**Background**

We run our own press and machining lines and pay for their repairs. Castings and pressings of up to 80 kg, gripper included, still travel by hoist between machines and pallets. We need a floor-standing six-axis industrial robot arm to take over. Our plants and line builders will take about 1000 a year. It is a middle-priced product: price counts, but a stopped line costs more.

**Goals**

- Carry 80 kg, with its centre of mass up to 250 mm ahead of the tool face and 200 mm off the tool's axis.
- Reach 2061 mm from the base's turning axis to the point where the wrist bends, and work as near as 600 mm.
- Swing ±180°, and reach back over itself to 1000 mm behind the turning axis, 1200 mm above the floor, without swinging.
- Bend the wrist 110° each way, and turn 300° each way about the forearm and about the tool.
- Move at 170, 140, 160, 230, 230 and 350°/s, from base to tool.
- Return to a taught point within ±0.1 mm at the tool face.
- Hold the load when power is cut, and remember its position for six months without power.
- Let our fitters exchange any motor in place with hand tools and a sling, and set the axis back to zero without measuring equipment.

**Constraints**

- Mass: 620 kg at most.
- Floor: eight M20 anchors at the corners of two rectangles, 400 × 320 and 230 × 385 mm, and two 12 mm dowels on one diagonal, 195 mm from each centre line.
- Tools: a 100 h6 spigot, a 50 H7 pilot, six M8 on an 80 mm circle, and dowel holes of 6 mm, 42 mm from the axis, and of 8 mm opposite, 40 mm from it.
- Our controller cabinets stay: 200 V three-phase, 4.5 kVA.
- One 6 bar air line, Rc 3/8 at both ends, from the foot to the elbow.
- Dust and coolant mist: IP54.

**Design reasoning**

**What hangs on the shoulder**

The load sets everything. 80 kg is 785 N. Its centre may lie 250 mm ahead of the face and 200 mm aside. I put the face 175 mm from the bend axis, so the worst lever there is √(425² + 200²) = 470 mm, and the wrist has to hold 785 × 0.470 = 369 N m.

For the reach I set the shoulder 145 mm ahead of the turning axis, the lower arm at 870 mm, and the forearm at 1025 mm with its axis 210 mm above the elbow: 145 + 870 + √(1025² + 210²) = 2061 mm. Stretched out level, the load puts 785 × (1.916 + 0.470) = 1870 N m on the shoulder. I estimate the links at another 1680, so about 3550 N m in all. The elbow sees 785 × (1.046 + 0.470) = 1190 plus about 360, or 1550 N m.

A spring or gas balancer would relieve the shoulder. It is also one more wearing part that the owner has to service. I leave it out and accept a motor that works near its rating.

**An elbow that passes straight**

Working at 600 mm in front and also 1000 mm behind, over the top, takes the elbow through about 248°, past the straight position. A parallel rod with the elbow motor down at the shoulder would take weight off the arm, but a parallelogram flattens within 180°. So the elbow gets its own motor and reducer at the joint, with −80° to +206° against the lower arm.

The lower arm stands to one side of the plane in which the forearm moves. Its inner face is 164 to 166 mm from that plane along the upper beam. The arm is a box of ductile iron, closed but for two 80 mm core holes in its inner side, about 204 × 108 mm with 9 mm walls. At the shoulder's peak of 8400 N m, taken as a square-cornered box, it sees 8.4×10⁶ × 102 / 2.87×10⁷ = 30 MPa. Eighteen M10 and six M16 clamp it to the reducer. At 27 and 75 kN each and a friction of 0.15 they hold about 15 kN m.

**Three motors above the elbow**

Wrist motors at the wrist would make short drives. But three of them weigh 22.5 kg, and a metre further out they add 22.5 × 9.81 × 1.025 = 226 N m to both shoulder and elbow. The elbow can't spare that. They go at the forearm's rear end, where they stand almost over the elbow's axis, and drive through three shafts inside one another.

The outer sleeve ends in the sun gear of the roll reducer. A 30 mm tube carries bend to a pair of 28-tooth mitre gears. A 15 mm bar inside it carries twist, through a mitre pair, two equal spur gears in a side housing and a second mitre pair. Because the forearm carries round the mitre gears that bar and tube drive, rolling also moves bend and twist, and bending moves twist. The controller has to correct for this. In return no cable runs along the forearm, and roll and twist both get ±360°.

The forearm is an A356 tube of about 102 mm outside and 86 inside at its slim part. With the load at full lever it carries 683 N m there, or 13 MPa at rest. The roll reducer's carrier is held by sixteen M6 of class 12.9. At 14 kN each they hold about 1700 N m by friction, against a peak of 980.

**Motors against axes**

All six reducers are bought cycloidal units, because their own main bearings carry the joints, at the bend axis together with a ball bearing on the far side. All six motors are servomotors with a brake and an absolute encoder.

- **Swing:** 18.6 N m × 131 × 0.8 = 1950 N m, reducer 1960. Gravity doesn't load it. With the load out at full reach I estimate half a second to full speed at the 4350 N m peak.
- **Shoulder:** 23.5 × 170 = 3990 N m. Holding 3550 takes 89 % of that. Lifting, with 15 % lost, leaves 3390, so it draws on the peak. Reducer 3724.
- **Elbow:** 12.7 × 141 = 1790 N m. Holding 1550 takes 87 %. The reducer is rated at 1470, so it is up to 5 % over while the outstretched forearm and load stand within about 18° of level.
- **Roll and bend:** 369 N m needed and about 10 for the wrist's own weight, 392 rated. Reducers 490 and 412.
- **Twist:** 785 × 0.2 = 157 N m needed, 196 rated. Reducer 245.

The shoulder motor turns at 23.3 × 170 = 3960 rpm at full speed, just inside its 4000.

**A full turn, with cables**

A fixed stop would cost the swing axis its own width. Instead, a pin under the turret pushes a lever that swings 20° each way between two screw heads, which leaves the full ±180°. The lever then stands 20° aslant, so the peak torque puts 4350 / (0.212 × cos 20°) = 22 kN on the pin. In a crash at speed the lever bends. It is a flat plate, and cheap to change. It isn't shown that it stops the arm: it has to take up about ½ × 4350 × 2.97 × 0.5 = 3200 J before the pin gets by. That has to be worked out, and the plate thickened if it can't, and the pin with it, as a stiffer plate loads it more.

A harness looped round the base would have to wind up and unwind. I send it up the middle, which calls for a hollow reducer with a centre gear round a cable tube. The harness is 40 mm thick in plastic bushes of 45 mm bore, and its twist is spread over 600 mm. Above, it runs outside the arm in saddle clamps on sheet-steel guides, where a fitter can see and reach it. The air tube runs with it. The large motor plugs are 46 mm across and can't pass the bushes, so on a new harness they are wired after it is drawn through.

**Casting, building, mending**

At 1000 a year, sand patterns pay for the large links and dies for pieces of this size don't. The base is grey iron. The turret and lower arm are ductile iron, as they carry the shoulder. The sand castings from the elbow out are A356, since mass there loads two axes. Spur gears are hobbed and mitre gears milled, all from case-hardened 16MnCr5, with ground bores and journals but unground flanks, which are run in. Guides and brackets are laser-cut and bent.

Building goes from the floor up: swing reducer and centre gear on the base, turret, shoulder reducer, the harness through the tube, lower arm, then the swing and shoulder motors. The casing follows with its elbow reducer, then the twist wheel, and the other wrist wheels and shafts in their housing as one unit. The forearm slides on with its shafts inside, and its gears are turned through the open nose until the rear splines engage. The wrist follows, and then the plugs, the harness guides and the connector plate.

Every motor comes out with its input gear after three or four screws. The shoulder and elbow adapters stay behind and keep their seals. The brake leaves with the motor, so the arm must be slung first. Reamed holes across the joints take a pin or gauge for each zero; for twist the gauge sits on the flange's dowel holes. The battery pack hangs on a small hatch at the rear of the foot.

**Against the brief**

- **80 kg at the given offset:** held on every axis. Missed as a continuous rating: the elbow reducer is 5 % over, and lifting stretched out needs the shoulder's and elbow's peak torque. Before release the elbow needs a reducer rated above 1550 N m, which costs money and some weight on the shoulder. Both axes' loads have to be worked out from the finished parts before it is chosen: 360 of the 1550 are an estimate, and the shoulder's reducer has only 3724 − 3550 = 174 N m to spare for that weight and the thicker casing's. For the two motors, the root-mean-square torque over the heaviest working cycle has to be worked out against their ratings. The tilting load on the reducers' own bearings is to be tested.
- **Reach:** met, 2061 mm. Near limit: met, 543 mm at shoulder height, where it is tightest.
- **Swing and back reach:** met. The point behind needs the elbow at 172° of its 206°.
- **Wrist:** met, ±125° for 110° and twice ±360° for 300°.
- **Speeds:** within the motors' 4000 rpm, with 1 % to spare at the shoulder. Under load to be tested: lifting stretched out at 140°/s takes 3550 × 2.44 / 0.85 = 10 200 W from a 3.7 kW motor. If its torque curve doesn't give that at 3960 rpm, the shoulder needs a larger one.
- **±0.1 mm:** missed as drawn by the swing axis at full reach, otherwise to be tested. Twist has about 1.2′ of play in its gears and spline, which is 0.07 mm at 200 mm off the axis. Swing, which no weight holds to one flank, has about 0.36′ in its gears, or 0.23 mm at the tool face at full reach. That is over the band of 0.2, so they need less backlash than the 0.1 mm drawn in each mesh.
- **Holding without power:** a brake on every motor, to be tested. Memory: met, 8 Ah at under 1 mA is over 8000 h, or eleven months.
- **Motor exchange and zeros:** met by the layout: three or four screws, motors of 23 kg at most, and a pin or gauge.
- **Mass:** met as drawn, 555 of 620 kg. The elbow's and the casing's changes have to fit in the other 65.
- **Anchors, tool face, air line:** met, drawn to the brief's sizes.
- **Supply:** to be tested. The motors add up to 11.3 kW, so only the average of a cycle can fit 4.5 kVA. The heaviest cycle's has to be worked out. Whether the cabinets' drivers give the shoulder's 28 A, and 70 A at its peak, has to be asked.
- **IP54:** to be tested, on the arm and at the connector plate. Metal on metal would let mist in there, so the plate and its hatch lie on cellular rubber, 3 mm thick and squeezed to 2. At about 0.1 MPa the hatch bows most between its screws, by 5 × 1.5 × 80⁴ / (384 × 210 000 × 10) = 0.4 mm, which leaves 0.6 mm of squeeze. The sockets have flange seals, and the air union is set in liquid gasket. So are the heads of the two screws that hold the battery pack, as their holes lie inside the hatch's gasket. Mist also gets down the cable tube, so where the harness comes in from the drum, two-part silicone fills the gaps between its leads and the fabric round them, over the length of the grommet.
- **Stopped lines:** not shown. The reducers' life has to be worked out over the heaviest cycle, and the harness's twisting tested.
- **Price:** not costed. That has to be done before release, with the stronger elbow reducer.

The spot I trust least is the casing. At the swing axis's peak I estimate 57 MPa in its corners, against a fatigue limit of about 60. That has to be tested before release. A crack there could drop the forearm and its load, so the corners first need thicker walls and larger radii, worked out to the margin usual for a sand casting. That adds mass on the shoulder and elbow. The model has neither the casing's change nor the elbow's yet: it still has the elbow reducer rated at 1470 N m and the casing with the thinner walls and smaller radii.

design.py (build123d, millimetres) builds the pieces and their assembly, and ends with product, the parts list, where each made piece names the folder of its shop programs. Its other words: bodies: what moves as one, the first standing still; joins: how the copies of a body hold; joints: a tree, each at 0 in the pose drawn; couples: gears, screws, belts and cables; followers: pushed along until they touch; cables: drawn only; order: each copy with the way it comes from, and how far; show: about six seconds of the product at work; stands: false if it is held, hung or bolted down; mounted: what a wall, door or bench holds; pushed: stays until it is moved on; part_of: the larger machine; yearly: how many are made in a year; spec: the ratings, loads, sizes and flows of such a product; drives: what moves each axis; tools: tool points with their payload. Part 1 of 5:

FILE: design.py
"""Six-axis handling robot, 80 kg payload, 2061 mm reach. Axes from the floor out: S swing, L shoulder, U elbow, R roll, B bend, T twist."""

import functools
import math
from bisect import bisect
from itertools import accumulate, pairwise
from typing import NamedTuple

from build123d import *


# ---------------------------------------------------------------- links and pose
SHOULDER_OUT, SHOULDER_UP = 145, 540
LOWER_ARM = 870
ELBOW_UP = 210
FOREARM = 1025
WRIST = 175
POSE_L, POSE_U, POSE_B = -25, 0, -72

STOCK = 3  # on the machined faces of castings
# Off the spigots: where they centre a gear or a shaft, where a boring head finishes their seat, and where they place a link or the coarse pinion of S.
# Seats over 100 are circled with an end mill and gauged to H7, in place of being bored
PILOT_PLAY, BORED_PLAY, LINK_PLAY = 0.04, 0.02, 0.1
TIGHT = 0.03  # interference of a taper cone, a wear sleeve and a pressed coupling
SNUG_SHAFT, SNUG_BORE = 0.01, 0.015  # interference of a ball bearing: k5, N7
SLIP = 0.02  # off a shaft on which a ring or hub slides: g6
EDGE = 0.5  # lead-in on turned edges, and the break on cut edges that a hand meets
DRILLED = 12  # bores up to this size have none
LEAD_IN = 1  # on the bores of castings
BACKLASH = 0.05  # off each spur tooth. Flanks stay as cut and case-hardened, and are run in, in place of being ground
SHIM = 0.5  # nominal; picked in steps of 0.05 to set a taper bearing's preload or a mitre gear's backlash
CLEAR = {3: 3.4, 4: 4.5, 5: 5.5, 6: 6.6, 8: 9, 10: 11, 12: 13.5, 16: 17.5, 20: 22}
COUNTERBORE = {5: 9.5, 6: 11, 8: 14, 10: 17.5, 12: 20, 16: 25}
PITCH = {3: 0.5, 4: 0.7, 5: 0.8, 6: 1, 8: 1.25, 10: 1.5, 12: 1.75, 16: 2, 20: 2.5, 9.728: 0.907, 16.662: 1.337}
TAP_DRILL = {3: 2.5, 4: 3.3, 5: 4.2, 6: 5, 8: 6.8, 10: 8.5, 12: 10.2, 16: 14, 20: 17.5, 9.728: 8.8, 16.662: 15.5}
R1_8, R3_8 = 9.728, 16.662  # pipe threads, ISO 7
HEX_KEY = {3: 2.5, 4: 3, 5: 4, 6: 5, 8: 6, 10: 8, 12: 10, 16: 14, 20: 17}
DOWEL_LONG, DOWEL_GRIP = {6: 16, 8: 20, 10: 30}, 0.02
DOWEL_LAND, DOWEL_PLAY = 1, 0.04  # a diamond head: the width of its two lands, and how far they lie under size
FOOTED = (Align.CENTER, Align.CENTER, Align.MIN)
FLIP = Rot(180, 0, 0)


def facing(origin, out, x=None):
    """A frame at origin whose z points along out."""
    return Plane(origin, x_dir=x or ((0, 1, 0) if abs(out[0]) == 1 else (1, 0, 0)), z_dir=out).location


def up(z):
    return Pos(0, 0, z)


def down(z):
    """A face at z that looks toward -z."""
    return Pos(0, 0, z) * FLIP


def spin(angle):
    return Rot(0, 0, angle)


ALONG_X, ALONG_Y = facing((0, 0, 0), (1, 0, 0)), facing((0, 0, 0), (0, 1, 0))
SHOULDER_AXIS = Pos(SHOULDER_OUT, 0, SHOULDER_UP) * ALONG_Y  # in the turret
ELBOW_AXIS = up(LOWER_ARM) * ALONG_Y  # in the lower arm
ROLL_AXIS = up(ELBOW_UP) * ALONG_X  # in the casing
ARM = Pos(SHOULDER_OUT, 0, SHOULDER_UP) * Rot(0, POSE_L, 0)
CASING = ARM * up(LOWER_ARM) * Rot(0, -POSE_U, 0)
NOSE = CASING * Pos(FOREARM, 0, ELBOW_UP)  # the forearm, about the wrist centre
HAND = NOSE * Rot(0, -POSE_B, 0)


# ---------------------------------------------------------------- features
def polar(radius, angle):
    return radius * math.cos(math.radians(angle)), radius * math.sin(math.radians(angle))


def circle_of(pcd, count, first=0):
    return tuple(polar(pcd / 2, first + 360 * k / count) for k in range(count))


def groups_of(pcd, middles, offsets):
    return tuple(polar(pcd / 2, middle + way * offset) for middle in middles for offset in offsets for way in (-1, 1))


def corners_of(x, y, cx=0, cy=0):
    return tuple((cx + a * x / 2, cy + b * y / 2) for a in (-1, 1) for b in (-1, 1))


def mirrored(spots):
    """The same holes, seen from the other side."""
    return tuple((u, -v) for u, v in spots)


class Holes(NamedTuple):
    """Holes in a face whose z points out of the metal. thread: tapped so deep; sink: depth of the counterbore; over: metal above the face that the tools pass; edge: chamfer at the mouth."""
    face: Location
    spots: tuple
    d: float
    depth: float
    thread: float = 0
    sink_d: float = 0
    sink: float = 0
    reamed: bool = False
    over: float = 0
    edge: float = 0

    @property
    def places(self):
        """Where the heads of their screws bear."""
        return [self.face * Pos(u, v, -self.sink) for u, v in self.spots]


def tapped(face, spots, size, thread, over=0, edge=0):
    return Holes(face, spots, size, thread + 3 * PITCH[size], thread, over=over, edge=edge)


def cleared(face, spots, size, depth, sink=0, over=0, edge=0):
    return Holes(face, spots, CLEAR[size], depth, 0, COUNTERBORE[size] if sink or over else 0, sink, over=over, edge=edge)


def dowelled(face, spots, d):
    """H7, for half of a dowel's length."""
    return Holes(face, spots, d, DOWEL_LONG[d] / 2 + 1.5, reamed=True)


def gripping(holes):
    """The same holes, reamed under size in the piece that keeps the dowels."""
    return holes._replace(d=holes.d - DOWEL_GRIP)


def placed(holes, frame):
    return holes._replace(face=frame * holes.face)


def mating(holes, frame=Location()):
    """The same holes in the piece that lies on their face; frame: where their own piece stands in it."""
    return holes._replace(face=frame * holes.face * FLIP, spots=mirrored(holes.spots))


def zero_hole(face, d, depth):
    """H7. At its axis's zero it lines up with another across the joint, for the pin or gauge by which the encoder is set."""
    return Holes(face, ((0, 0),), d, depth, reamed=True, edge=EDGE)


def radial(z, angle, r):
    """A face on the outside of a cylinder about z."""
    return up(z) * spin(angle) * ALONG_X * up(r)


def grease_port(face, depth, thread=11):
    """Rc 1/8, for a plug or the grease gun's nipple."""
    return Holes(face, ((0, 0),), R1_8, depth, thread)


class Seat(NamedTuple):
    """A round machined face (inner: a spigot that it leaves), or with a depth a bore with its lead-in. cast: the hole that the casting has there."""
    face: Location
    d: float
    inner: float = 0
    depth: float = 0
    cast: float = 0


def fillets(points):
    """Each corner (x, y, radius) of an outline as the start, middle and end of its arc; a sharp corner as one point."""
    out = []
    for before, corner, after in zip([points[-1], *points[:-1]], points, [*points[1:], points[0]]):
        p = Vector(*corner[:2])
        if len(corner) < 3 or not corner[2]:
            out.append((p,))
            continue
        a, b = (Vector(*before[:2]) - p).normalized(), (Vector(*after[:2]) - p).normalized()
        half = math.acos(a.dot(b)) / 2
        leg = corner[2] / math.tan(half)
        out.append((p + a * leg, p + (a + b).normalized() * (corner[2] / math.sin(half) - corner[2]), p + b * leg))
    return out


def outline(points, at=Plane.XY):
    """A face through corners (x, y) or (x, y, radius)."""
    corners, edges = fillets(list(points)), []
    for corner, after in zip(corners, [*corners[1:], corners[0]]):
        if len(corner) == 3:
            edges.append(Edge.make_three_point_arc(*corner))
        if (corner[-1] - after[0]).length > 1e-6:
            edges.append(Edge.make_line(corner[-1], after[0]))
    return Face(Wire(edges)).moved(at.location if isinstance(at, Plane) else at)


def round_body(points, at=Location()):
    """A body of revolution through corners (radius, z) or (radius, z, fillet)."""
    return Solid.revolve(outline(points, Plane.XZ), 360, Axis.Z).moved(at)


def rod(d, z0, z1, at=Location()):
    return Solid.make_cylinder(d / 2, z1 - z0, Plane((0, 0, z0))).moved(at)


def boss(d, z0, z1, at=Location(), edge=3):
    """A cast boss that narrows from z0 to its rounded top at z1."""
    return round_body([(0, z0), (d / 2 + 0.03 * abs(z1 - z0), z0), (d / 2, z1, edge), (0, z1)], at)


def slab(points, z0, z1, at=Location()):
    return Solid.extrude(outline(points, up(z0)), (0, 0, z1 - z0)).moved(at)


def pad(points, z0, z1, at=Location(), edge=3, draft=1.5):
    """A cast pad with that outline at z0, drafted toward its rounded top at z1."""
    face = outline(points)
    solid = Solid.extrude_taper(face if face.normal_at().Z > 0 else outline(points[::-1]), (0, 0, abs(z1 - z0)), draft)
    if edge:
        solid = solid.fillet(edge, solid.faces().sort_by(Axis.Z)[-1].edges())
    return (solid if z1 > z0 else solid.mirror(Plane.XY)).moved(at * up(z0))


def oblong(x0, x1, y0, y1, radius=0):
    return [(x0, y0, radius), (x1, y0, radius), (x1, y1, radius), (x0, y1, radius)]


def drill(*patterns):
    """Cuts the holes in the part that is being built. Threads stand at their major diameter."""
    for holes in patterns:
        core = TAP_DRILL[holes.d] if holes.thread else holes.d
        top, r = holes.over + 0.01, (holes.sink_d or holes.d) / 2
        rim = [(r + holes.edge + top, top), (r, -holes.edge)] if holes.edge else [(r, top)]
        mouth = [*rim, (r, -holes.sink), (holes.d / 2, -holes.sink)] if holes.sink_d else rim
        thread = [(holes.d / 2, -holes.thread), (core / 2, -holes.thread)] if holes.thread else []
        tool = round_body([(0, top), *mouth, *thread, (core / 2, -holes.depth), (0, -holes.depth - 0.3 * core)])
        add([tool.moved(holes.face * Pos(u, v)) for u, v in holes.spots], mode=Mode.SUBTRACT)


def blend(radius, *solids):
    """Adds the solids to the casting that is being built, with a fillet where they meet it."""
    add(solids)
    fillet(edges(Select.NEW), radius)


def machine(*seats):
    """Cuts the faces and bores in the casting that is being built."""
    for seat in seats:
        r = seat.d / 2
        if seat.depth:
            add(round_body([(0, STOCK), (r + LEAD_IN, STOCK), (r + LEAD_IN, 0), (r, -LEAD_IN), (r, -seat.depth), (0, -seat.depth)], seat.face), mode=Mode.SUBTRACT)
        else:
            add(round_body(oblong(seat.inner / 2, r, 0, STOCK + 1), seat.face), mode=Mode.SUBTRACT)


def rims(part, at):
    """The outer wires of the faces that lie in the frame's x-y plane, the longest first."""
    plane = Plane(at)
    level = [face for face in part.faces().filter_by(plane) if abs(plane.to_local_coords(face.center()).Z) < 1e-3]
    return sorted((face.outer_wire() for face in level), key=lambda wire: -wire.length)


def lands(z, *steps):
    """Points (diameter, z) of a stepped profile that starts at z; each step is (diameter, the z where it ends)."""
    return [point for (d, end), start in zip(steps, [z, *(s[1] for s in steps)]) for point in ((d, start), (d, end))]


def broken(points, way):
    """The profile with a lead-in on each square edge that looks toward an end. way: 1 outside, -1 inside."""
    out = []
    for k, (d, z) in enumerate(points):
        for end, rest in ((-1, points[:k]), (1, points[k + 1:])):
            land = points[k - end] if 0 <= k - end < len(points) else None
            step = rest[-1 if end < 0 else 0] if rest else (d - 10 * way, z)
            if d > (0 if way > 0 else DRILLED) and land and land[0] == d and abs(land[1] - z) > 1.4 and step[1] == z and way * (d - step[0]) > 2.8 and all(way * (d - other) > 0.1 for other, _ in rest):
                out += [(d - 2 * way * EDGE, z), (d, z - end * EDGE)][::-end]
                break
        else:
            out.append((d, z))
    return out


class Turned(NamedTuple):
    """Outside and inside of a turned piece, both with z rising; ground: the diameters that are ground after hardening."""
    outside: list
    inside: list = None
    ground: tuple = ()

    @property
    def profiles(self):
        return broken(self.outside, 1), broken(self.inside or lands(self.outside[0][1], (0, self.outside[-1][1])), -1)

    @property
    def section(self):
        outside, inside = self.profiles
        return outline([(d / 2, z) for d, z in [*outside, *inside[::-1]]], Plane.XZ)


class Teeth(NamedTuple):
    """Involute teeth of 20 degrees from z0 to z1; the first stands on +x."""
    module: float
    count: int
    z0: float
    z1: float

    @property
    def tip(self):
        return self.module * (self.count + 2)


def half_tooth(module, count, r, thinner):
    """Half the angle that a tooth fills at radius r."""
    pressure, base = math.radians(20), module * count / 2 * math.cos(math.radians(20))
    roll = math.acos(min(base / r, 1))
    return (math.pi / 2 - thinner / module) / count + math.tan(pressure) - pressure - math.tan(roll) + roll


def gear_face(teeth):
    m, count = teeth.module, teeth.count
    root, tip = m * (count / 2 - 1.25), m * (count / 2 + 1) + 0.05
    foot = max(root, m * count / 2 * math.cos(math.radians(20)))
    radii = [foot, (foot + tip) / 2, tip]
    edges = []
    for k in range(count):
        def at(r, side, k=k):
            return Vector(*polar(r, 360 * k / count + side * math.degrees(half_tooth(m, count, r, BACKLASH))), teeth.z0)
        for side in (-1, 1):
            edges.append(Edge.make_three_point_arc(*(at(r, side) for r in radii)))
            if foot > root:
                edges.append(Edge.make_line(at(root, side), at(foot, side)))
        edges += [Edge.make_line(at(tip, -1), at(tip, 1)), Edge.make_line(at(root, 1), at(root, -1, k + 1))]
    return Face(Wire(edges))


def hob(teeth):
    """Cuts the gaps in the blank that is being built."""
    ring = Face(Wire.make_circle(teeth.tip / 2 + 2, Plane((0, 0, teeth.z0))), [gear_face(teeth).outer_wire()])
    add(Solid.extrude(ring, (0, 0, teeth.z1 - teeth.z0)), mode=Mode.SUBTRACT)


def meshing(angle, line, driver, driven):
    """The turn of a spur gear whose driver is turned by angle; line: the direction from the driver to it."""
    return line + 180 + 180 / driven.count - (angle - line) * driver.count / driven.count


SPLINE_MODULE, SPLINE_PLAY, SPLINE_RUN_OUT, SPLINE_NOSE = 0.8, 0.03, 12, 2


class Spline(NamedTuple):
    """An involute spline on a shaft's end: a neck for the hob's run-out, the teeth, and a nose that leads them in. minor: the hub's bore."""
    count: int
    long: float
    minor: float

    @property
    def reach(self):
        return SPLINE_RUN_OUT + self.long + SPLINE_NOSE

    def teeth(self, end, way=1):
        """way: -1 on the shaft's lower end."""
        return Teeth(SPLINE_MODULE, self.count, *sorted(end - way * z for z in (SPLINE_NOSE, SPLINE_NOSE + self.long)))

    def steps(self, end, way=1):
        teeth, neck = self.teeth(end, way), round(SPLINE_MODULE * (self.count - 2.6), 1)
        return (neck, teeth.z0), (teeth.tip, teeth.z1), (neck, end if way > 0 else end + self.reach)

    @property
    def bore(self):
        """The outline of the hub's broach."""
        foot, top = self.minor / 2 - 0.1, self.teeth(0).tip / 2 + 0.15
        flank = [(r, math.degrees(half_tooth(SPLINE_MODULE, self.count, r, BACKLASH - SPLINE_PLAY))) for r in (foot + (top - foot) * k / 3 for k in range(4))]
        return [polar(r, 360 * k / self.count + side * half) for k in range(self.count) for side in (-1, 1) for r, half in flank[::-side]]


class Key(NamedTuple):
    """A parallel key, DIN 6885 A, on the +x side of a shaft, its middle at z."""
    shaft: float
    width: float
    length: float
    z: float

    @property
    def sizes(self):
        """Height, depth in the shaft, depth in the hub."""
        return {4: (4, 2.5, 1.8), 5: (5, 3, 2.3), 6: (6, 3.5, 2.8), 8: (7, 4, 3.3), 10: (8, 5, 3.3)}[self.width]

    @property
    def place(self):
        return facing((self.shaft / 2 - self.sizes[1], 0, self.z), (1, 0, 0), (0, 0, 1))


def key_seat(key):
    add(slab(oblong(-key.length / 2, key.length / 2, -key.width / 2, key.width / 2, key.width / 2), 0, key.sizes[0], key.place), mode=Mode.SUBTRACT)


def keyway(key, z0, z1):
    add(slab(oblong(0, key.shaft / 2 + key.sizes[2], -key.width / 2, key.width / 2), z0, z1), mode=Mode.SUBTRACT)


def hexagon(flats):
    return [polar(flats / math.sqrt(3), 60 * k) for k in range(6)]


class Bend(NamedTuple):
    """What lies left of the line from a to b folds up by angle; parent: the panel that it hangs on (0 is the one that stays flat)."""
    a: tuple
    b: tuple
    angle: float
    parent: int = 0


class Sheet(NamedTuple):
    """A flat blank. holes: (x, y, d); taps: (x, y, thread); windows: outlines. The inner bend radius is one thickness."""
    t: float
    corners: list
    holes: tuple = ()
    taps: tuple = ()
    windows: tuple = ()
    bends: tuple = ()

    def allowance(self, bend):
        return math.radians(abs(bend.angle)) * self.t * (1 + K_FACTOR)

    def hinge(self, bend):
        """A frame on the bend line (x along it, y toward the flange), and the axis that the flange turns about."""
        line = Plane((*bend.a, 0), x_dir=Vector(*bend.b) - Vector(*bend.a), z_dir=(0, 0, 1))
        return line.location, line.location * Pos(0, -self.allowance(bend) / 2, 2 * self.t if bend.angle > 0 else -self.t)

    @property
    def panels(self):
        """For each panel, where its part of the flat comes to lie."""
        places = [Location()]
        for bend in self.bends:
            axis = self.hinge(bend)[1]
            places.append(places[bend.parent] * axis * Rot(bend.angle, 0, 0) * Pos(0, -self.allowance(bend), 0) * axis.inverse())
        return places


K_FACTOR = 0.38


def folded(sheet):
    with BuildSketch() as blank:
        add(outline(sheet.corners))
        for x, y, d in [*sheet.holes, *sheet.taps]:
            with Locations((x, y)):
                Circle(d / 2, mode=Mode.SUBTRACT)
        for window in sheet.windows:
            add(outline(window), mode=Mode.SUBTRACT)
    flats, places, far = [blank.face()], sheet.panels, 2000
    with BuildPart() as part:
        for bend in sheet.bends:
            (line, axis), half, width = sheet.hinge(bend), sheet.allowance(bend) / 2, math.dist(bend.a, bend.b)
            flats.append((flats[bend.parent] - outline(oblong(-far, far, -far, half), line)).face())
            flats[bend.parent] = (flats[bend.parent] - outline(oblong(-far, far, -half, far), line)).face()
            edge = outline(oblong(0, width, 0, sheet.t), line * Pos(0, -half, 0) * Rot(90, 0, 0))
            turn = Axis(axis.position, Plane(axis).x_dir * math.copysign(1, bend.angle))
            add(Solid.revolve(edge, abs(bend.angle), turn).moved(places[bend.parent]))
        add([Solid.extrude(flat, (0, 0, sheet.t)).moved(place) for flat, place in zip(flats, places)])
    return part.part


def section(x, y0, y1, z0, z1, n, mid, slope):
    """The outline across X at x: y0 to y1 wide at height mid, z0 to z1 high. n (above, below): 2 an ellipse, 6 nearly square. Both halves lean in from mid by slope, the draft."""
    y, half, edges = (y0 + y1) / 2, (y1 - y0) / 2, []
    for high, power in zip((z1 - mid, z0 - mid), n):
        lean = min(slope * abs(high), 0.6 * half)
        turns = [k * math.pi / 400 for k in range(401)]
        rise = [abs(math.sin(t)) ** (2 / power) if 0 < k < 400 else 0 for k, t in enumerate(turns)]
        fine = [Vector(x, y + (half - lean * r) * math.copysign(abs(math.cos(t)) ** (2 / power), math.cos(t)), mid + high * r) for t, r in zip(turns, rise)]
        run = [0, *accumulate((b - a).length for a, b in zip(fine, fine[1:]))]
        spots = [(bisect(run, s := run[-1] * k / 16) - 1, s) for k in range(1, 16)]
        points = [fine[0], *(fine[i] + (fine[i + 1] - fine[i]) * ((s - run[i]) / (run[i + 1] - run[i])) for i, s in spots), fine[-1]]
        ways = [Vector(0, -lean, way * high).normalized() * (run[-1] / 16) for way in (1, -1)]
        edges.append(Edge.make_spline(points, ways, parameters=list(range(17)), scale=False))
    return Wire(edges)


def even(rows):
    """Rows at even steps, on curves that pass through the given ones and never overshoot them."""
    flat = [(*r[:5], *(r[5] if isinstance(r[5], tuple) else (r[5], r[5]))) for r in rows]
    steps = [math.hypot(b[0] - a[0], max(abs(v - u) for u, v in zip(a[1:5], b[1:5]))) for a, b in zip(flat, flat[1:])]
    rates = [[(v - u) / h for u, v in zip(a, b)] for a, b, h in zip(flat, flat[1:], steps)]
    slopes = [rates[0], *([2 * p * q / (p + q) if p * q > 0 else 0 for p, q in zip(a, b)] for a, b in zip(rates, rates[1:])), rates[-1]]
    out, count = [], min(max(round(sum(steps) / 25), 10), 32)
    for i in range(count):
        s, k = i * sum(steps) / (count - 1), 0
        while k < len(steps) - 1 and s > steps[k]:
            s, k = s - steps[k], k + 1
        t, h = s / steps[k], steps[k]
        r = [(1 + 2 * t) * (1 - t) ** 2 * a + t * (1 - t) ** 2 * h * p + t * t * (3 - 2 * t) * b + t * t * (t - 1) * h * q for a, b, p, q in zip(flat[k], flat[k + 1], slopes[k], slopes[k + 1])]
        out.append((*r[:5], (r[5], r[6])))
    return out


def flowing(rows, mid=0, at=Plane.XY, draft=1.5):
    """A smooth solid along X through rows (x, y0, y1, z0, z1, n), widest at z = mid, where its mould parts."""
    return Solid.make_loft([at * section(*row, mid, math.tan(math.radians(draft))) for row in even(rows)])


# ---------------------------------------------------------------- standard parts
RING_EDGE = 0.4


@functools.cache
def cap_screw(size, length):
    """ISO 4762."""
    head = {3: 5.5, 4: 7, 5: 8.5, 6: 10}.get(size, 1.5 * size + (size < 12))
    with BuildPart() as screw:
        add(round_body([(0, -length), (size / 2 - 0.5, -length), (size / 2, 0.5 - length), (size / 2, 0), (head / 2, 0), (head / 2, 0.9 * size), (head / 2 - 0.1 * size, size), (0, size)]))
        add(slab(hexagon(HEX_KEY[size]), 0.45 * size, size), mode=Mode.SUBTRACT)
    return screw.part


SET_SCREW_LONG, SET_SCREW_TIP = 16, 1.5


def set_screw():
    """ISO 4027 M6, with a cone point of 90 degrees; its top on z = 0."""
    with BuildPart() as screw:
        add(round_body([(0, -SET_SCREW_LONG), (SET_SCREW_TIP / 2, -SET_SCREW_LONG), (3, 3 - SET_SCREW_TIP / 2 - SET_SCREW_LONG), (3, -0.5), (2.5, 0), (0, 0)]))
        add(slab(hexagon(3), -3.5, 0), mode=Mode.SUBTRACT)
    return screw.part


@functools.cache
def plain_ring(bore, outside, width):
    with BuildPart() as ring:
        Cylinder(outside / 2, width, align=FOOTED)
        Hole(bore / 2)
        chamfer(ring.edges().filter_by(GeomType.CIRCLE), RING_EDGE)
    return ring.part


@functools.cache
def thin_ring(bore, outside, width):
    with BuildPart() as ring:
        Cylinder(outside / 2, width, align=FOOTED)
        Hole(bore / 2)
    return ring.part


def shim(bore, outside):
    """DIN 988."""
    return thin_ring(bore + 0.1, outside - 0.1, SHIM)


@functools.cache
def dowel_pin(d):
    """A diamond pin. Its round half stands on z = 0 and is pressed in; its head bears toward +y and -y only, and is free along x."""
    long, lead, slope = DOWEL_LONG[d], d / 5, math.tan(math.radians(30))
    neck, head, taper = long / 2 - EDGE, (d - DOWEL_PLAY) / 2, lead * math.tan(math.radians(15))
    tip = math.sqrt(head ** 2 - (DOWEL_LAND / 2) ** 2) + DOWEL_LAND / 2 / slope
    with BuildPart() as pin:
        add(round_body([(0, 0), (d / 2 - taper, 0), (d / 2, lead), (d / 2, neck), (head, neck), (head, long - lead), (head - taper, long), (0, long)]))
        with BuildSketch(Plane.XY.offset(neck)):
            Circle(d)
            Polygon((tip * slope, 0), (0, tip), (-tip * slope, 0), (0, -tip), mode=Mode.SUBTRACT)
        extrude(amount=long - neck, mode=Mode.SUBTRACT)
    return pin.part


@functools.cache
def lock_nut():
    """ISO 7040 M5."""
    with BuildPart() as nut:
        add([slab(hexagon(8), 0, 4.7), rod(7.5, 4.7, 6.2)])
        Hole(2.5)
    return nut.part


SEALED_BEARINGS = ("6310", "6802", "6702")  # greased for life: they lie above or outside the grease rooms
C3_BEARINGS = ("6808", "6802", "6702")  # thin bearings with both rings tight: their fits take up more than the normal clearance
BALL_BEARINGS = {"6310": (50, 110, 27), "6812": (60, 78, 10), "6912": (60, 85, 13), "6808": (40, 52, 7), "6905": (25, 42, 9),
                 "6004": (20, 42, 12), "6904": (20, 37, 9), "6003": (17, 35, 10), "6802": (15, 24, 5), "6702": (15, 21, 4), "6001": (12, 28, 8)}
TAPER_BEARINGS = {"32913": (65, 90, 17), "32909": (45, 68, 15), "32005": (25, 47, 15)}
CAGE_ROOM = 3  # kept free behind a taper bearing's cup, where its cage stands out: inside 62 on a 32909, from 30 to 40 on a 32005


def raceway(number, play=0):
    """The inner ring's groove, in which the balls hold the two rings together."""
    bore, outside, width = BALL_BEARINGS[number]
    ball = min(0.14 * (outside - bore), 0.4 * width)
    return Solid.make_torus(bore / 2 + 0.11 * (outside - bore) + ball, ball - play, Plane((0, 0, width / 2)))


@functools.cache
def inner_ring(number):
    bore, outside, width = BALL_BEARINGS[number]
    with BuildPart() as ring:
        add(plain_ring(bore, bore + 0.32 * (outside - bore), width))
        add(raceway(number), mode=Mode.SUBTRACT)
    return ring.part


def ball_cage(number):
    bore, outside, width = BALL_BEARINGS[number]
    with BuildPart() as cage:
        add(round_body(oblong((bore + 0.32 * (outside - bore)) / 2 + 0.02, (bore + 0.72 * (outside - bore)) / 2 - 0.02, 1, width - 1, 1)))
    return cage.part


def bare_outer_ring(number):
    bore, outside, width = BALL_BEARINGS[number]
    return plain_ring(bore + 0.72 * (outside - bore), outside, width)


@functools.cache
def outer_ring(number):
    """With its balls and cage, which stand back from the faces."""
    bore, outside, width = BALL_BEARINGS[number]
    race, lip, edge = (bore + 0.32 * (outside - bore)) / 2 + 0.04, (bore + 0.72 * (outside - bore)) / 2, min(0.6, (outside - bore) / 20)
    with BuildPart() as ring:
        add(round_body([(lip, 0), (outside / 2, 0, edge), (outside / 2, width, edge), (lip, width), (lip, width - 0.6), (race, width - 0.6), (race, 0.6), (lip, 0.6)]))
        add(raceway(number, 0.04))
    return ring.part


@functools.cache
def taper_cup(number):
    """Its back lies on z = 0."""
    bore, outside, width = TAPER_BEARINGS[number]
    h = (outside - bore) / 2
    with BuildPart() as cup:
        add(round_body([(bore / 2 + 0.62 * h, 0), (outside / 2, 0, 1), (outside / 2, 0.8 * width), (bore / 2 + 0.86 * h, 0.8 * width)]))
    return cup.part


@functools.cache
def taper_cone(number):
    """With its rollers; its back lies at z = width."""
    bore, outside, width = TAPER_BEARINGS[number]
    r, h = bore / 2, (outside - bore) / 2
    with BuildPart() as cone:
        add(round_body([(r, 0), (r + 0.3 * h, 0), (r + 0.3 * h, 0.1 * width), (r + 0.65 * h - 0.04, 0.1 * width), (r + 0.86 * h - 0.04, 0.8 * width), (r + 0.45 * h, 0.9 * width), (r + 0.45 * h, width), (r, width, 1)]))
    return cone.part


@functools.cache
def oil_seal(bore, outside, width):
    """The air side lies on z = 0; the lip is drawn as it sits on the shaft."""
    r, h = bore / 2, (outside - bore) / 2
    shape = [(0.93, 0), (1, 0.1), (1, 0.9), (0.93, 1), (0.72, 1), (0.72, 0.28), (0.36, 0.28), (0.4, 0.9), (0.2, 0.95), (0, 0.72), (0.18, 0.28), (0.2, 0)]
    with BuildPart() as seal:
        add(round_body([(r + a * h, b * width) for a, b in shape]))
    return seal.part


@functools.cache
def o_ring(bore, cord):
    with BuildPart() as ring:
        Torus((bore + cord) / 2, cord / 2)
    return ring.part


@functools.cache
def circlip(groove, wide, t):
    """DIN 471, or with a negative width DIN 472. It thins toward its gap, which lies on -x."""
    with BuildPart() as clip:
        with BuildSketch():
            for (r, x), mode in zip(sorted([(groove / 2, 0), (groove / 2 + 0.8 * wide, 0.2 * wide)], reverse=True), (Mode.ADD, Mode.SUBTRACT)):
                with Locations((x, 0)):
                    Circle(r, mode=mode)
            Rectangle(groove, groove / 6, align=(Align.MAX, Align.CENTER), mode=Mode.SUBTRACT)
        extrude(amount=t)
    return clip.part


def snap_ring(groove, wide, t):
    """For a shaft, of one section all round; its gap lies on -x."""
    with BuildPart() as ring:
        with BuildSketch():
            Circle(groove / 2 + wide)
            Circle(groove / 2, mode=Mode.SUBTRACT)
            Rectangle(groove, groove / 10, align=(Align.MAX, Align.CENTER), mode=Mode.SUBTRACT)
        extrude(amount=t)
    return ring.part


@functools.cache
def parallel_key(width, length):
    with BuildPart() as key:
        with BuildSketch():
            SlotOverall(length, width)
        extrude(amount=Key(0, width, length, 0).sizes[0])
    return key.part


@functools.cache
def pipe_plug(d):
    """DIN 906, its outer end on z = 0."""
    length, key = {R1_8: (8, 5), R3_8: (10, 8)}[d]
    with BuildPart() as plug:
        add(rod(d, -length, 0))
        add(slab(hexagon(key), -length / 2, 0), mode=Mode.SUBTRACT)
    return plug.part


def breather():
    """R 1/8, its hexagon on z = 0; the air leaves through the sintered disc on its top."""
    with BuildPart() as plug:
        add([rod(R1_8, -8, 0), slab(hexagon(12), 0, 4), rod(9, 4, 5)])
        add(rod(5, -8, 3), mode=Mode.SUBTRACT)
    return plug.part


# ---------------------------------------------------------------- servomotors: mounting face on z = 0, shaft toward -z, terminal box on +x
class Plug(NamedTuple):
    thread: float
    long: float


LARGE_PLUG, SMALL_PLUG, ENCODER_PLUG = Plug(40, 70), Plug(24, 42), Plug(14, 30)


class Motor(NamedTuple):
    name: str
    square: float
    flange: float
    pilot: float
    pilot_high: float
    pcd: float
    screw: int
    stator_end: float
    brake_end: float
    length: float
    key: Key
    shaft: float
    end_thread: int
    kg: float
    plug: Plug = LARGE_PLUG
    encoder_turn: float = 50  # of its socket from the terminal box

    @property
    def spots(self):
        return circle_of(self.pcd, 4, 45)

    @property
    def bearings(self):
        """Bore, outside, and z of both faces, front and rear."""
        bore, outside, width = {35: (40, 80, 18), 24: (30, 62, 16), 19: (25, 52, 15)}[self.key.shaft]
        return (bore, outside, 6, 6 + width), (20, 47, self.stator_end - 16, self.stator_end - 2)

    @property
    def power_socket(self):
        return Pos((self.square + self.plug.thread) / 2 + 5, 0, self.stator_end - 30)

    @property
    def encoder_socket(self):
        return radial((self.brake_end + self.length) / 2, self.encoder_turn, ENCODER_D / 2 + 2)

    @property
    def keyway_end(self):
        return self.key.z - self.key.length / 2 - 1

    def socket(self, mouth):
        """Steps of a gear's bore on the shaft: a groove in which the keyway's tool runs out, and the seat."""
        return (self.key.shaft + 2 * self.key.sizes[2] + 2, self.keyway_end), (self.key.shaft, mouth)


ENCODER_D, SOCKET_LONG = 84, 10
MOTOR_S = Motor("AC servomotor 200 V 2.9 kW, 18.6 N m, 24 A, 4000 rpm, with shaft seal, 24 V brake and absolute encoder", 176, 18, 114.3, 3, 200, 12, 135, 185, 215, Key(35, 10, 32, -33), 55, 8, 19)
MOTOR_L = Motor("AC servomotor 200 V 3.7 kW, 23.5 N m, 28 A, 4000 rpm, with shaft seal, 24 V brake and absolute encoder", 176, 18, 114.3, 3, 200, 12, 155, 203, 233, Key(35, 10, 32, -33), 55, 8, 23)
MOTOR_U = Motor("AC servomotor 200 V 2 kW, 12.7 N m, 17 A, 4000 rpm, with shaft seal, 24 V brake and absolute encoder", 130, 12, 110, 5, 145, 8, 135, 177, 205, Key(24, 8, 25, -28), 45, 8, 11)
MOTOR_W = Motor("AC servomotor 200 V 0.9 kW, 5.7 N m, 7 A, 4000 rpm, with shaft seal, 24 V brake and absolute encoder", 130, 12, 110, 5, 145, 8, 112, 154, 182, Key(19, 6, 20, -25), 40, 6, 7.5, SMALL_PLUG, 0)


def motor_section(motor, half):
    """A square whose corners are cut back to let the driver reach the flange screws."""
    side = (motor.pcd / 2 - 0.75 * motor.screw - 3) * math.sqrt(2) - half
    return [(x * c - y * s, x * s + y * c, 6) for c, s in ((1, 0), (0, 1), (-1, 0), (0, -1)) for x, y in ((half, -side), (half, side))]


@functools.cache
def motor_case(motor):
    half, journal, plug = motor.square / 2, motor.bearings[0][0] + 1, motor.plug.thread
    with BuildPart() as case:
        with BuildSketch():
            Rectangle(motor.square, motor.square)
            Circle(motor.pcd / 2 + motor.screw + 1, mode=Mode.INTERSECT)
        extrude(amount=motor.flange)
        add(rod(motor.pilot - PILOT_PLAY, -motor.pilot_high, 0))
        add(slab(motor_section(motor, half - 5), motor.flange, motor.stator_end))
        for z in (motor.flange + 22, motor.stator_end - 14):  # end shields
            add(slab(motor_section(motor, half - 1), z, z + 14))
        add(slab(oblong(half - 8, half + plug + 9, -plug / 2 - 7, plug / 2 + 7, 5), motor.stator_end - plug - 42, motor.stator_end - 30))
        add(rod(plug, 0, SOCKET_LONG, motor.power_socket))
        add([rod(journal, -10, motor.stator_end), rod(half + 2, 30, motor.stator_end - 20), *(rod(*bearing[1:]) for bearing in motor.bearings)], mode=Mode.SUBTRACT)
        drill(cleared(up(motor.flange), motor.spots, motor.screw, motor.flange))
    return case.part


@functools.cache
def motor_rotor(motor):
    half, journal = motor.square / 2, motor.bearings[0][0]
    with BuildPart() as rotor:
        revolve(Turned(lands(-motor.shaft, (motor.key.shaft - 0.02, -motor.pilot_high), (journal, 30.05), (half, motor.stator_end - 20.05), (20, motor.brake_end + 10))).section, Axis.Z)
        key_seat(motor.key)
        drill(tapped(down(-motor.shaft), ((0, 0),), motor.end_thread, 22))
    return rotor.part


@functools.cache
def motor_bearing(motor, k):
    bore, outside, z0, z1 = motor.bearings[k]
    with BuildPart() as bearing:
        add(round_body(oblong(bore / 2 + 0.02, outside / 2 - 0.02, z0 + 0.02, z1 - 0.02, 1)))
    return bearing.part


@functools.cache
def motor_brake(motor):
    with BuildPart() as brake:
        add(slab(motor_section(motor, motor.square / 2 - 4), motor.stator_end, motor.brake_end))
        chamfer(brake.faces().sort_by(Axis.Z)[-1].edges(), 4)
        add(rod(20.1, 0, motor.length), mode=Mode.SUBTRACT)
    return brake.part


@functools.cache
def motor_encoder(motor):
    with BuildPart() as encoder:
        add(round_body([(11, motor.brake_end), (ENCODER_D / 2 + 2, motor.brake_end), (ENCODER_D / 2, motor.length, 5), (0, motor.length), (0, motor.brake_end + 12), (11, motor.brake_end + 12)]))
        add([rod(18, -8, 0, motor.encoder_socket), rod(ENCODER_PLUG.thread, 0, SOCKET_LONG, motor.encoder_socket)])
    return encoder.part


@functools.cache
def motor_plug(thread, length):
    """A keyed round plug with its coupling nut."""
    with BuildPart() as plug:
        revolve(Turned(lands(0, (thread + 6, 14), (thread + 2, length - 8), (thread - 4, length)), lands(0, (thread, SOCKET_LONG + 1), (0, length))).section, Axis.Z)
    return plug.part


# ---------------------------------------------------------------- cycloidal reducers
class Reducer(NamedTuple):
    """case, carrier: half sections (radius, z). The crank gears lie in pockets of the carrier; lobes: turns of a crank for one of the case."""
    name: str
    case: list
    case_holes: tuple
    carrier: list
    carrier_holes: tuple
    lobes: int
    kg: float
    crank: Teeth = None
    sun: Teeth = None
    first: float = 0
    pocket: tuple = ()

    @property
    def cranks(self):
        return [self.first + 120 * k for k in range(3)]

    @property
    def orbit(self):
        return self.sun.module * (self.sun.count + self.crank.count) / 2

    @property
    def crank_shaft(self):
        """The journal's diameter, the z of the pocket's floor, and the way (1 or -1) from the gear into the carrier."""
        floor, mouth = self.pocket
        way, d = math.copysign(1, floor - mouth), round(self.crank.tip / 4)
        return d, floor, way

    def crank_places(self, sun_angle):
        return [Pos(*polar(self.orbit, line)) * spin(meshing(sun_angle, line, self.sun, self.crank)) for line in self.cranks]


def reducer_case(reducer):
    with BuildPart() as case:
        add(round_body(reducer.case))
        drill(*reducer.case_holes)
    return case.part


def reducer_carrier(reducer):
    with BuildPart() as carrier:
        add(round_body(reducer.carrier))
        if reducer.crank:
            (d, floor, way), mouth = reducer.crank_shaft, reducer.pocket[1]
            room = [(reducer.crank.tip / 2 + 2, mouth), (reducer.crank.tip / 2 + 2, floor), (d / 2 + 0.04, floor), (d / 2 + 0.04, floor + 15 * way), (d / 2 + 3.04, floor + 15 * way), (d / 2 + 3.04, floor + 30 * way)]
            add([round_body([(0, mouth), *room, (0, floor + 30 * way)], Pos(*polar(reducer.orbit, line))) for line in reducer.cranks], mode=Mode.SUBTRACT)
        drill(*reducer.carrier_holes)
    return carrier.part


def reducer_crank(reducer):
    (d, floor, way), teeth = reducer.crank_shaft, reducer.crank
    with BuildPart() as crank:
        add(rod(teeth.tip, teeth.z0, teeth.z1))
        hob(teeth)
        add([rod(d, *sorted(((teeth.z0 + teeth.z1) / 2, floor + 20 * way))), rod(d + 6, *sorted((floor + 15.05 * way, floor + 29.95 * way)))])
    return crank.part


# ---------------------------------------------------------------- harness guides and plates (steel sheet)
SHEET, PANEL_THICK, BRACKET_THICK = 3, 4, 5
SADDLE_BORE, SMALL_SADDLE, SADDLE_EARS, SADDLE_WIDE = 40, 25, 22, 22  # the screws stand SADDLE_EARS further apart than the bore is wide
GUIDE_WIDE, GUIDE_SCREWS = 170, 90


def across(x, width, angle, parent):
    return Bend((x, width / 2), (x, -width / 2), angle, parent)


def saddle_spots(bore):
    return circle_of(bore + SADDLE_EARS, 2, 90)


def saddle_holes(x, y, bore=SADDLE_BORE):
    return tuple((x + u, y + v, CLEAR[5]) for u, v in saddle_spots(bore))


def screw_holes(spots, size):
    return tuple((u, v, CLEAR[size]) for u, v in spots)


LOW_GUIDE_SPOTS, LOW_GUIDE_SADDLE = ((18, -GUIDE_SCREWS / 2), (18, GUIDE_SCREWS / 2)), (117, 0)
LOW_GUIDE = Sheet(SHEET, oblong(0, 231, -GUIDE_WIDE / 2, GUIDE_WIDE / 2, 4), screw_holes(LOW_GUIDE_SPOTS, 6) + saddle_holes(*LOW_GUIDE_SADDLE) + screw_holes(corners_of(22, 54, 160), 4),
                  bends=(across(40, GUIDE_WIDE, 60, 0), across(70, GUIDE_WIDE, -60, 1)))
LOW_GUIDE_AT = facing((0, -247, 300), (0, -1, 0), (0, 0, -1))  # on the lower arm

HIGH_GUIDE_SPOTS, HIGH_GUIDE_SADDLE = ((104, -GUIDE_SCREWS / 2), (104, GUIDE_SCREWS / 2)), (187, 0)
HIGH_GUIDE = Sheet(SHEET, oblong(0, 208, -GUIDE_WIDE / 2, GUIDE_WIDE / 2, 4), screw_holes(HIGH_GUIDE_SPOTS, 6) + saddle_holes(*HIGH_GUIDE_SADDLE),
                   bends=tuple(across(x, GUIDE_WIDE, angle, k) for k, (x, angle) in enumerate(((66, -35), (84, 35), (124, 35), (142, -35)))))
HIGH_GUIDE_SEAT = facing((0, -275, 661), (0, -1, 0), (0, 0, -1))  # its dent, on the lower arm
HIGH_GUIDE_AT = HIGH_GUIDE_SEAT * HIGH_GUIDE.panels[2].inverse()

CASING_SIDE = 138  # the bracket pads, each side
ELBOW_BRACKET_SPOTS, ELBOW_BRACKET_SADDLE = ((112, -22), (142, -22), (127, 6)), (184, -250)
ELBOW_BRACKET = Sheet(BRACKET_THICK, [(0, -302, 3), (0, -352), (-9, -368, 6), (1, -401, 10), (29, -411, 10), (87, -391, 20), (143, -394, 10), (166, -372, 10), (166, -332), (202, -301, 8),
                              (202, -201, 8), (157, -178, 6), (157, 20, 10), (88, 20, 10), (88, -284, 8), (73, -302, 6)],
                      (*screw_holes(ELBOW_BRACKET_SPOTS, 8), *((102 + 27 * k, -366, 6) for k in range(3)), (18, -366, 6), (122, -160, 6)) + saddle_holes(*ELBOW_BRACKET_SADDLE),
                      bends=(Bend((166, -343), (0, -343), 90), Bend((88, -141), (157, -141), 90)))
ELBOW_BRACKET_AT = Pos(231, -CASING_SIDE - ELBOW_BRACKET.panels[2].position.Y, 31) * Rot(0, -57, 0)

HOOD_TOP, HOOD_BEND = 373, 138  # flat sizes: x as on the casing, y from the middle
HOOD_SPOTS = ((136, 218), (166, 218))
HOOD_AIR, HOOD_SADDLE = (164, -159), (218, 88)
HOOD = Sheet(SHEET, [(120, -232, 6), (182, -232, 6), (182, -100, 20), (235, 0, 40), (235, 148), (294, 180, 8), (280, 209, 6), (241, 176, 10), (146, 173, 6), (184, 212, 8), (180, 232, 5), (120, 232, 5)],
             (*screw_holes(HOOD_SPOTS + mirrored(HOOD_SPOTS), 6), (*HOOD_AIR, 16.5), *saddle_holes(*HOOD_SADDLE)),
             bends=(Bend((120, HOOD_BEND), (235, HOOD_BEND), 90), Bend((182, -HOOD_BEND), (120, -HOOD_BEND), 90)))
HOOD_AT = down(HOOD_TOP)
HOOD_WALLS = [HOOD_AT * panel for panel in HOOD.panels[1:]]

RAIL_SPOTS, RAIL_SADDLE = ((116, 0), (146, 0)), (-12, 0)  # it holds the leads of motors U, R and B beside their plugs
RAIL = Sheet(SHEET, [(-26, -33, 6), (10, -33, 20), (60, -16, 40), (158, -16, 6), (158, 16, 6), (60, 16, 40), (10, 33, 20), (-26, 33, 6)], screw_holes(RAIL_SPOTS, 6) + saddle_holes(*RAIL_SADDLE, SMALL_SADDLE))
RAIL_AT = facing((0, CASING_SIDE, ELBOW_UP), (0, 1, 0))

TURRET_BRACKET_SPOTS, TURRET_BRACKET_SADDLE = ((-172, -172), (-132, -172)), (-135, -333)
TURRET_BRACKET = Sheet(BRACKET_THICK, [(-190, -155, 6), (-190, -299, 2), (-300, -299, 3), (-300, -334, 3), (-168, -334, 4), (-157, -364, 6), (-125, -382, 8), (-103, -334, 10), (-78, -312, 4), (-95, -296), (-95, -155, 6)],
                       screw_holes(TURRET_BRACKET_SPOTS, 8) + saddle_holes(*TURRET_BRACKET_SADDLE), bends=(Bend((-95, -287), (-190, -287), 90), Bend((-268, -334), (-268, -299), 90, 1)))
TURRET_BRACKET_AT = up(335)

POST_WIDE, POST_SPOTS, POST_SADDLE = 84, ((18, -24), (18, 24)), (216, 0)
POST = Sheet(BRACKET_THICK, oblong(0, 236, -POST_WIDE / 2, POST_WIDE / 2, 4), screw_holes(POST_SPOTS, 8) + saddle_holes(*POST_SADDLE), bends=(across(45, POST_WIDE, 90, 0), across(188, POST_WIDE, -90, 1)))
POST_AT = Pos(-215, -35, 294)

BOX_REAR, BOX_WIDE, BOX_FLOOR, BOX_TOP = -378, 280, 8, 210
PANEL_AT = facing((BOX_REAR, 0, (BOX_FLOOR + BOX_TOP) / 2), (-1, 0, 0), (0, -1, 0))
PANEL_SPOTS = (*corners_of(256, 180), (0, -90), (0, 90), (-128, 0), (128, 0))
SOCKET_PLACES, SOCKET_PITCHES = ((34, 0), (90, 0)), (103, 130)  # rectangular housings: size 16 B for the encoders, 24 B for the motors
SOCKET_SPOTS = [corners_of(32, pitch) for pitch in SOCKET_PITCHES]
HATCH_MIDDLE, HATCH_SPOTS, BATTERY_SPOTS = (-66, 30), corners_of(80, 70), ((-18, 0), (18, 0))
BOARD_MIDDLE, BOARD_SIZE, BOARD_SPOTS, BOARD_THICK, STANDOFF = (-72, -50), (84, 44), corners_of(76, 36), 1.6, 10
BOARD_LEADS = (-30, 30)  # x of the plugs for the pack and for the encoders
AIR_INLET = (-8, -52)


def shifted(spots, by):
    return tuple((u + by[0], v + by[1]) for u, v in spots)


PANEL = Sheet(PANEL_THICK, oblong(-138, 138, -99, 99, 6), (*screw_holes(PANEL_SPOTS, 6), (*AIR_INLET, 16.5)),
              (*((u, v, 4) for middle, spots in (*zip(SOCKET_PLACES, SOCKET_SPOTS), (HATCH_MIDDLE, HATCH_SPOTS)) for u, v in shifted(spots, middle)), *((u, v, 3) for u, v in shifted(BOARD_SPOTS, BOARD_MIDDLE))),
              (*(oblong(u - 18, u + 18, v - pitch / 2 + 8.5, v + pitch / 2 - 8.5, 2) for (u, v), pitch in zip(SOCKET_PLACES, SOCKET_PITCHES)), oblong(HATCH_MIDDLE[0] - 32, HATCH_MIDDLE[0] + 32, HATCH_MIDDLE[1] - 27, HATCH_MIDDLE[1] + 27, 4)))
HATCH = Sheet(2, oblong(-47, 47, -42, 42, 4), screw_holes(HATCH_SPOTS + BATTERY_SPOTS, 4))
GASKET = 2  # cellular rubber of 3, as the screws squeeze it
PANEL_GASKET = Sheet(GASKET, oblong(-137, 137, -98, 98, 6), screw_holes(PANEL_SPOTS, 6), windows=(oblong(-118, 118, -78, 78, 8),))
HATCH_GASKET = Sheet(GASKET, oblong(-47, 47, -42, 42, 4), screw_holes(HATCH_SPOTS, 4), windows=(oblong(-32, 32, -27, 27, 4),))
RATING_PLATE = Sheet(0.5, oblong(-49, 49, -16, 16, 2))


def make_low_guide():
    return folded(LOW_GUIDE)


def make_high_guide():
    return folded(HIGH_GUIDE)


def make_elbow_bracket():
    return folded(ELBOW_BRACKET)


def make_harness_hood():
    return folded(HOOD)


def make_lead_rail():
    return folded(RAIL)


def make_turret_bracket():
    return folded(TURRET_BRACKET)


def make_harness_post():
    return folded(POST)


def make_connector_plate():
    return folded(PANEL)


def make_battery_hatch():
    return folded(HATCH)


def make_rating_plate():
    return folded(RATING_PLATE)


def make_battery_board():
    with BuildPart() as board:
        with BuildSketch():
            RectangleRounded(*BOARD_SIZE, 2)
            with Locations(*BOARD_SPOTS):
                Circle(1.6, mode=Mode.SUBTRACT)
        extrude(amount=BOARD_THICK)
    return board.part


@functools.cache
def saddle_clamp(bore):
    """The harness runs along its x."""
    r, ear = bore / 2, (bore + SADDLE_EARS) / 2 + 8
    band = [(-ear, 0), (-r, 0), (-r, 2 * r, r), (r, 2 * r, r), (r, 0), (ear, 0), (ear, 2), (r + 2, 2), (r + 2, 2 * r + 2, r + 2), (-r - 2, 2 * r + 2, r + 2), (-r - 2, 2), (-ear, 2)]
    with BuildPart() as clamp:
        add(slab(band, -SADDLE_WIDE / 2, SADDLE_WIDE / 2, ALONG_X))
        drill(cleared(up(2), saddle_spots(bore), 5, 2))
    return clamp.part


def panel_socket(k):
    half = SOCKET_PITCHES[k] / 2
    insert = oblong(-17, 17, 9.5 - half, half - 9.5, 2)
    with BuildPart() as socket:
        add([slab(oblong(-22, 22, -half - 5.5, half + 5.5, 4), 0, 4), slab(oblong(-21, 21, 5.5 - half, half - 5.5, 5), 4, 29), slab(insert, -18, 0)])
        add([rod(5, -26, 26, facing((0, v, 17), (1, 0, 0))) for v in (27.5 - half, half - 27.5)])  # pegs for the hood's latches
        add(slab(insert, 12, 29), mode=Mode.SUBTRACT)
        drill(cleared(up(4), SOCKET_SPOTS[k], 4, 4))
    return socket.part


def battery_pack():
    with BuildPart() as pack:
        add(slab(oblong(-28, 28, -23, 23, 6), -36, 0))
        drill(tapped(up(0), BATTERY_SPOTS, 4, 10))
    return pack.part


@functools.cache
def standoff():
    with BuildPart() as post:
        add([slab(hexagon(5.5), 0, STANDOFF), rod(3, -PANEL_THICK, 0)])
        drill(tapped(up(STANDOFF), ((0, 0),), 3, 6))
    return post.part


@functools.cache
def air_union():
    with BuildPart() as union:
        add([slab(hexagon(22), 0, 14), rod(16, -20, 0)])
        add([rod(R3_8, 3, 14), rod(8, -20, 3)], mode=Mode.SUBTRACT)
    return union.part


@functools.cache
def union_nut():
    with BuildPart() as nut:
        add(slab(hexagon(19), 0, 4))
        Hole(8)
    return nut.part


# ---------------------------------------------------------------- base and S axis (z from the floor)
FOOT, FOOT_THICK, ANCHOR_SEAT = 455, 28, 26
BASE_TOP, TURRET_UNDER, TURRET_SEAT, TURRET_PLATE = 212, 262, 266, 290
SWING_MOTOR_LINE, SWING_MOTOR_OUT, SWING_PAD, SWING_MOTOR_UP = 120, 130, 375, 400
SWING_MOTOR_AT = spin(SWING_MOTOR_LINE) * Pos(SWING_MOTOR_OUT, 0, SWING_MOTOR_UP)
SWING_RING = circle_of(342, 16, 11.25)
SWING_BOLTS = groups_of(270, [SWING_MOTOR_LINE + 60 + 120 * k for k in range(3)], (5, 15))
TUBE_SPOTS, CENTRE_WHEEL_SPOTS = circle_of(80, 3), circle_of(108, 6)
SWING_PINION_TEETH, CENTRE_WHEEL_TEETH, CENTRE_TEETH = Teeth(2, 22, -102, -78), Teeth(2, 108, 300, 320), Teeth(2, 54, 248, 264)  # 54 + 36 divides by the three cranks
BASE_DOWEL, TURRET_DOWEL = dowelled(up(BASE_TOP), (polar(171, 67.5),), 10), dowelled(up(TURRET_SEAT), (polar(135, 205),), 10)
SWING_INLET = radial(180, 90, 0)  # grease enters under the cycloid discs, and leaves by the top of the turret's dome

SWING_REDUCER = Reducer(
    "hollow cycloidal reducer 366 x 101, 1960 N m, with main bearings and a lip seal at each end",
    [(135.05, 165), (149, 165), (150 - LINK_PLAY / 2, 166), (150 - LINK_PLAY / 2, BASE_TOP), (183, BASE_TOP), (183, 232, 1), (159, 232), (159, 256), (147.03, 256), (147.03, 228), (120.05, 228), (120.05, 190), (135.05, 190)],
    (cleared(up(232), SWING_RING, 12, 20), mating(BASE_DOWEL), Holes(SWING_INLET * up(150), ((0, 0),), 6, 15)),
    [(30.02, 165), (135, 165), (135, 189.95), (120, 189.95), (120, 228.05), (147 - LINK_PLAY / 2, 228.05), (147 - LINK_PLAY / 2, TURRET_SEAT), (61, TURRET_SEAT), (61, 246), (32.5, 246), (32.5, 248), (30.02, 248)],
    (tapped(up(TURRET_SEAT), SWING_BOLTS, 12, 27), tapped(down(165), mirrored(TUBE_SPOTS), 5, 12), gripping(TURRET_DOWEL)),
    40, 50, Teeth(2, 36, 250, 262), CENTRE_TEETH, SWING_MOTOR_LINE, (246, TURRET_SEAT))

TRUNK_UP, GROMMET_D = 72, 60  # where the harness passes the drum's wall
GROMMET_AT = facing((-197, 0, TRUNK_UP), (-1, 0, 0), (0, -1, 0))
EARTH_AT = facing((-193, 0, 160), (-1, 0, 0), (0, -1, 0))  # left bare of paint
# The lever bears the peak torque of S (22 kN, 240 MPa); in a crash at speed it bends, and is changed
LEVER_PIVOT, LEVER_LONG, LEVER_WIDE, LEVER_THICK, LEVER_SWING = -345, 155, 36, 20, 20
LEVER_PLAY = 1.5  # under the collar's head: hot-rolled plate of 20 comes up to 1.3 over
LEVER_STOPS = shifted(groups_of(170, (0,), (LEVER_SWING + 22.9,)), (LEVER_PIVOT, 0))  # two screw heads end its swing
SWING_ZERO = (-236, 56)
ANCHOR_SPOTS = corners_of(400, 320) + corners_of(230, 385)
ANCHOR_HOLES = Holes(up(ANCHOR_SEAT), ANCHOR_SPOTS, 22, FOOT_THICK)
BASE_DOWELS = Holes(up(FOOT_THICK), ((195, -195), (-195, 195)), 12, FOOT_THICK + 1, reamed=True, edge=EDGE)
BASE_RING_HOLES = tapped(up(BASE_TOP), SWING_RING, 12, 29)
LEVER_STOP_HOLES = tapped(up(BASE_TOP), LEVER_STOPS, 20, 38)
BASE_PORT = grease_port(SWING_INLET * up(185), 36)
BASE_HOLES = (ANCHOR_HOLES, BASE_DOWELS, BASE_RING_HOLES, tapped(PANEL_AT, PANEL_SPOTS, 6, 11), tapped(up(BASE_TOP), ((LEVER_PIVOT, 0),), 20, 38), LEVER_STOP_HOLES, tapped(EARTH_AT, ((0, 0),), 6, 12),
              gripping(BASE_DOWEL), BASE_PORT, zero_hole(Pos(*SWING_ZERO, BOX_TOP), 8, 12))
BASE_SEATS = (Seat(up(BASE_TOP), 372, cast=294), Seat(up(BASE_TOP), 300, depth=50, cast=294), Seat(Pos(LEVER_PIVOT, 0, BASE_TOP), 62), *(Seat(Pos(u, v, BASE_TOP), 48) for u, v in LEVER_STOPS),
              *(Seat(Pos(u, v, ANCHOR_SEAT), 39) for u, v in ANCHOR_SPOTS))
FOOT_EAR = [(85, 212, 30), (112, FOOT / 2, 30), (190, FOOT / 2, 30), (FOOT / 2, 190, 30), (FOOT / 2, 122, 30), (212, 95, 30)]
FOOT_OUTLINE = [(a * x, b * y, r) for a, b in ((1, 1), (1, -1), (-1, -1), (-1, 1)) for x, y, r in FOOT_EAR[::a * b]]
DRUM = [(0, 20), (207, 20), (207, FOOT_THICK - 0.5), (196, FOOT_THICK - 0.5, 9), (187, 168), (185, 171), (184, BASE_TOP + STOCK), (0, BASE_TOP + STOCK)]
DRUM_ROOM = [(0, -45), (176, -45), (181, -STOCK), (173, 150, 20), (147, 172, 4), (147, 250), (0, 250)]
BOX_DRAFT = 1


def box_plan(inset):
    """It narrows toward the drum, past the rear anchor bolts."""
    half = [(BOX_REAR - 30, BOX_WIDE / 2 - inset), (-256 - inset / 2, BOX_WIDE / 2 - inset, 20), (-228 - inset / 2, 130 - inset, 20), (-100, 130 - inset)]
    return [*((x, -y, *radius) for x, y, *radius in half), *half[::-1]]


@functools.cache
def base_room():
    with BuildPart() as room:
        add(slab(oblong(-128, 128, -89, 89, 8), -230, -20, PANEL_AT))
        add(slab(box_plan(12.5), 0, BOX_TOP), mode=Mode.INTERSECT)
        add(round_body(DRUM), mode=Mode.SUBTRACT)
        add([boss(50, BOX_TOP, 180, Pos(LEVER_PIVOT, 0)), *(boss(42, BOX_TOP, 170, Pos(u, v)) for u, v in LEVER_STOPS), boss(22, BOX_TOP, 188, Pos(*SWING_ZERO)), boss(22, -12, 0, EARTH_AT, 1.5)], mode=Mode.SUBTRACT)
        add([slab(oblong(-118, 118, -78, 78, 8), -21, 0, PANEL_AT), rod(GROMMET_D, -45, 20, GROMMET_AT), round_body(DRUM_ROOM)])
    return room.part


@functools.cache
def base_skin():
    rib = [outline(oblong(175, reach, -half, half, 5), up(z)) for z, reach, half in ((20, 236, 15), (168, 202, 12))]
    with BuildPart() as skin:
        add([pad(FOOT_OUTLINE, BOX_FLOOR, FOOT_THICK, edge=4), pad(FOOT_OUTLINE, BOX_FLOOR, -STOCK, edge=0), round_body(DRUM)])
        blend(4, *(Solid.make_loft([face.outer_wire() for face in rib]).moved(spin(45 + 90 * k)) for k in range(4)))
        box = pad(box_plan(0), BOX_FLOOR, BOX_TOP, edge=5, draft=BOX_DRAFT)
        add(box.split(Plane.YZ.offset(BOX_REAR)))
        add([boss(d, BOX_TOP - 5, BASE_TOP + STOCK, Pos(u, v), 2) for d, spots in ((54, ((LEVER_PIVOT, 0),)), (42, LEVER_STOPS)) for u, v in spots])
    return skin.part


def make_base():
    with BuildPart() as base:
        add(base_skin())
        add(base_room(), mode=Mode.SUBTRACT)
        Box(2 * FOOT, 2 * FOOT, STOCK, align=(Align.CENTER, Align.CENTER, Align.MAX), mode=Mode.SUBTRACT)
        machine(*BASE_SEATS)
        chamfer([edge for z in (0, BASE_TOP) for rim in rims(base.part, up(z)) for edge in rim.edges()], EDGE)
        drill(*BASE_HOLES)
    return base.part


def harness_grommet():
    """It grips the leads, so that the twist of axis S doesn't reach the sockets. Its slit is left out."""
    with BuildPart() as grommet:
        add([rod(GROMMET_D + 0.6, -26, 0), rod(GROMMET_D + 12, 0, 4)])
        Hole(SADDLE_BORE / 2)
    return grommet.part


def ring_terminal():
    """M6; the wire leaves along +x."""
    with BuildPart() as terminal:
        add([rod(12, 0, 1), slab(oblong(0, 14, -2.4, 2.4), 0, 1), rod(6.7, 13, 26.5, up(2.8) * ALONG_X)])
        add([rod(6.4, 0, 1), rod(4, 14, 26.5, up(2.8) * ALONG_X)], mode=Mode.SUBTRACT)
    return terminal.part


STOP_LEVER = Sheet(LEVER_THICK, [(-28, -28, 28), (20, -28, 28), (45, -LEVER_WIDE / 2, 30), (LEVER_LONG, -LEVER_WIDE / 2, 6), (LEVER_LONG, LEVER_WIDE / 2, 6), (45, LEVER_WIDE / 2, 30), (20, 28, 28), (-28, 28, 28)], ((0, 0, 30),))
STOP_COLLAR = Turned(lands(0, (29.7, LEVER_THICK + LEVER_PLAY), (44, 25)), lands(0, (21, 25)))


def make_stop_lever():
    return folded(STOP_LEVER)


def turned_part(shape, *holes, teeth=None):
    with BuildPart() as part:
        revolve(shape.section, Axis.Z)
        if teeth:
            hob(teeth)
        drill(*holes)
    return part.part


def make_stop_collar():
    return turned_part(STOP_COLLAR)


TUBE_ENDS, TUBE_BUSH = (159, 360), Turned(lands(-50, (50.1, 0), (58, 2)), [(45, -50), (45, 0), (49, 2)])  # a plastic bush in each mouth keeps the harness off the steel
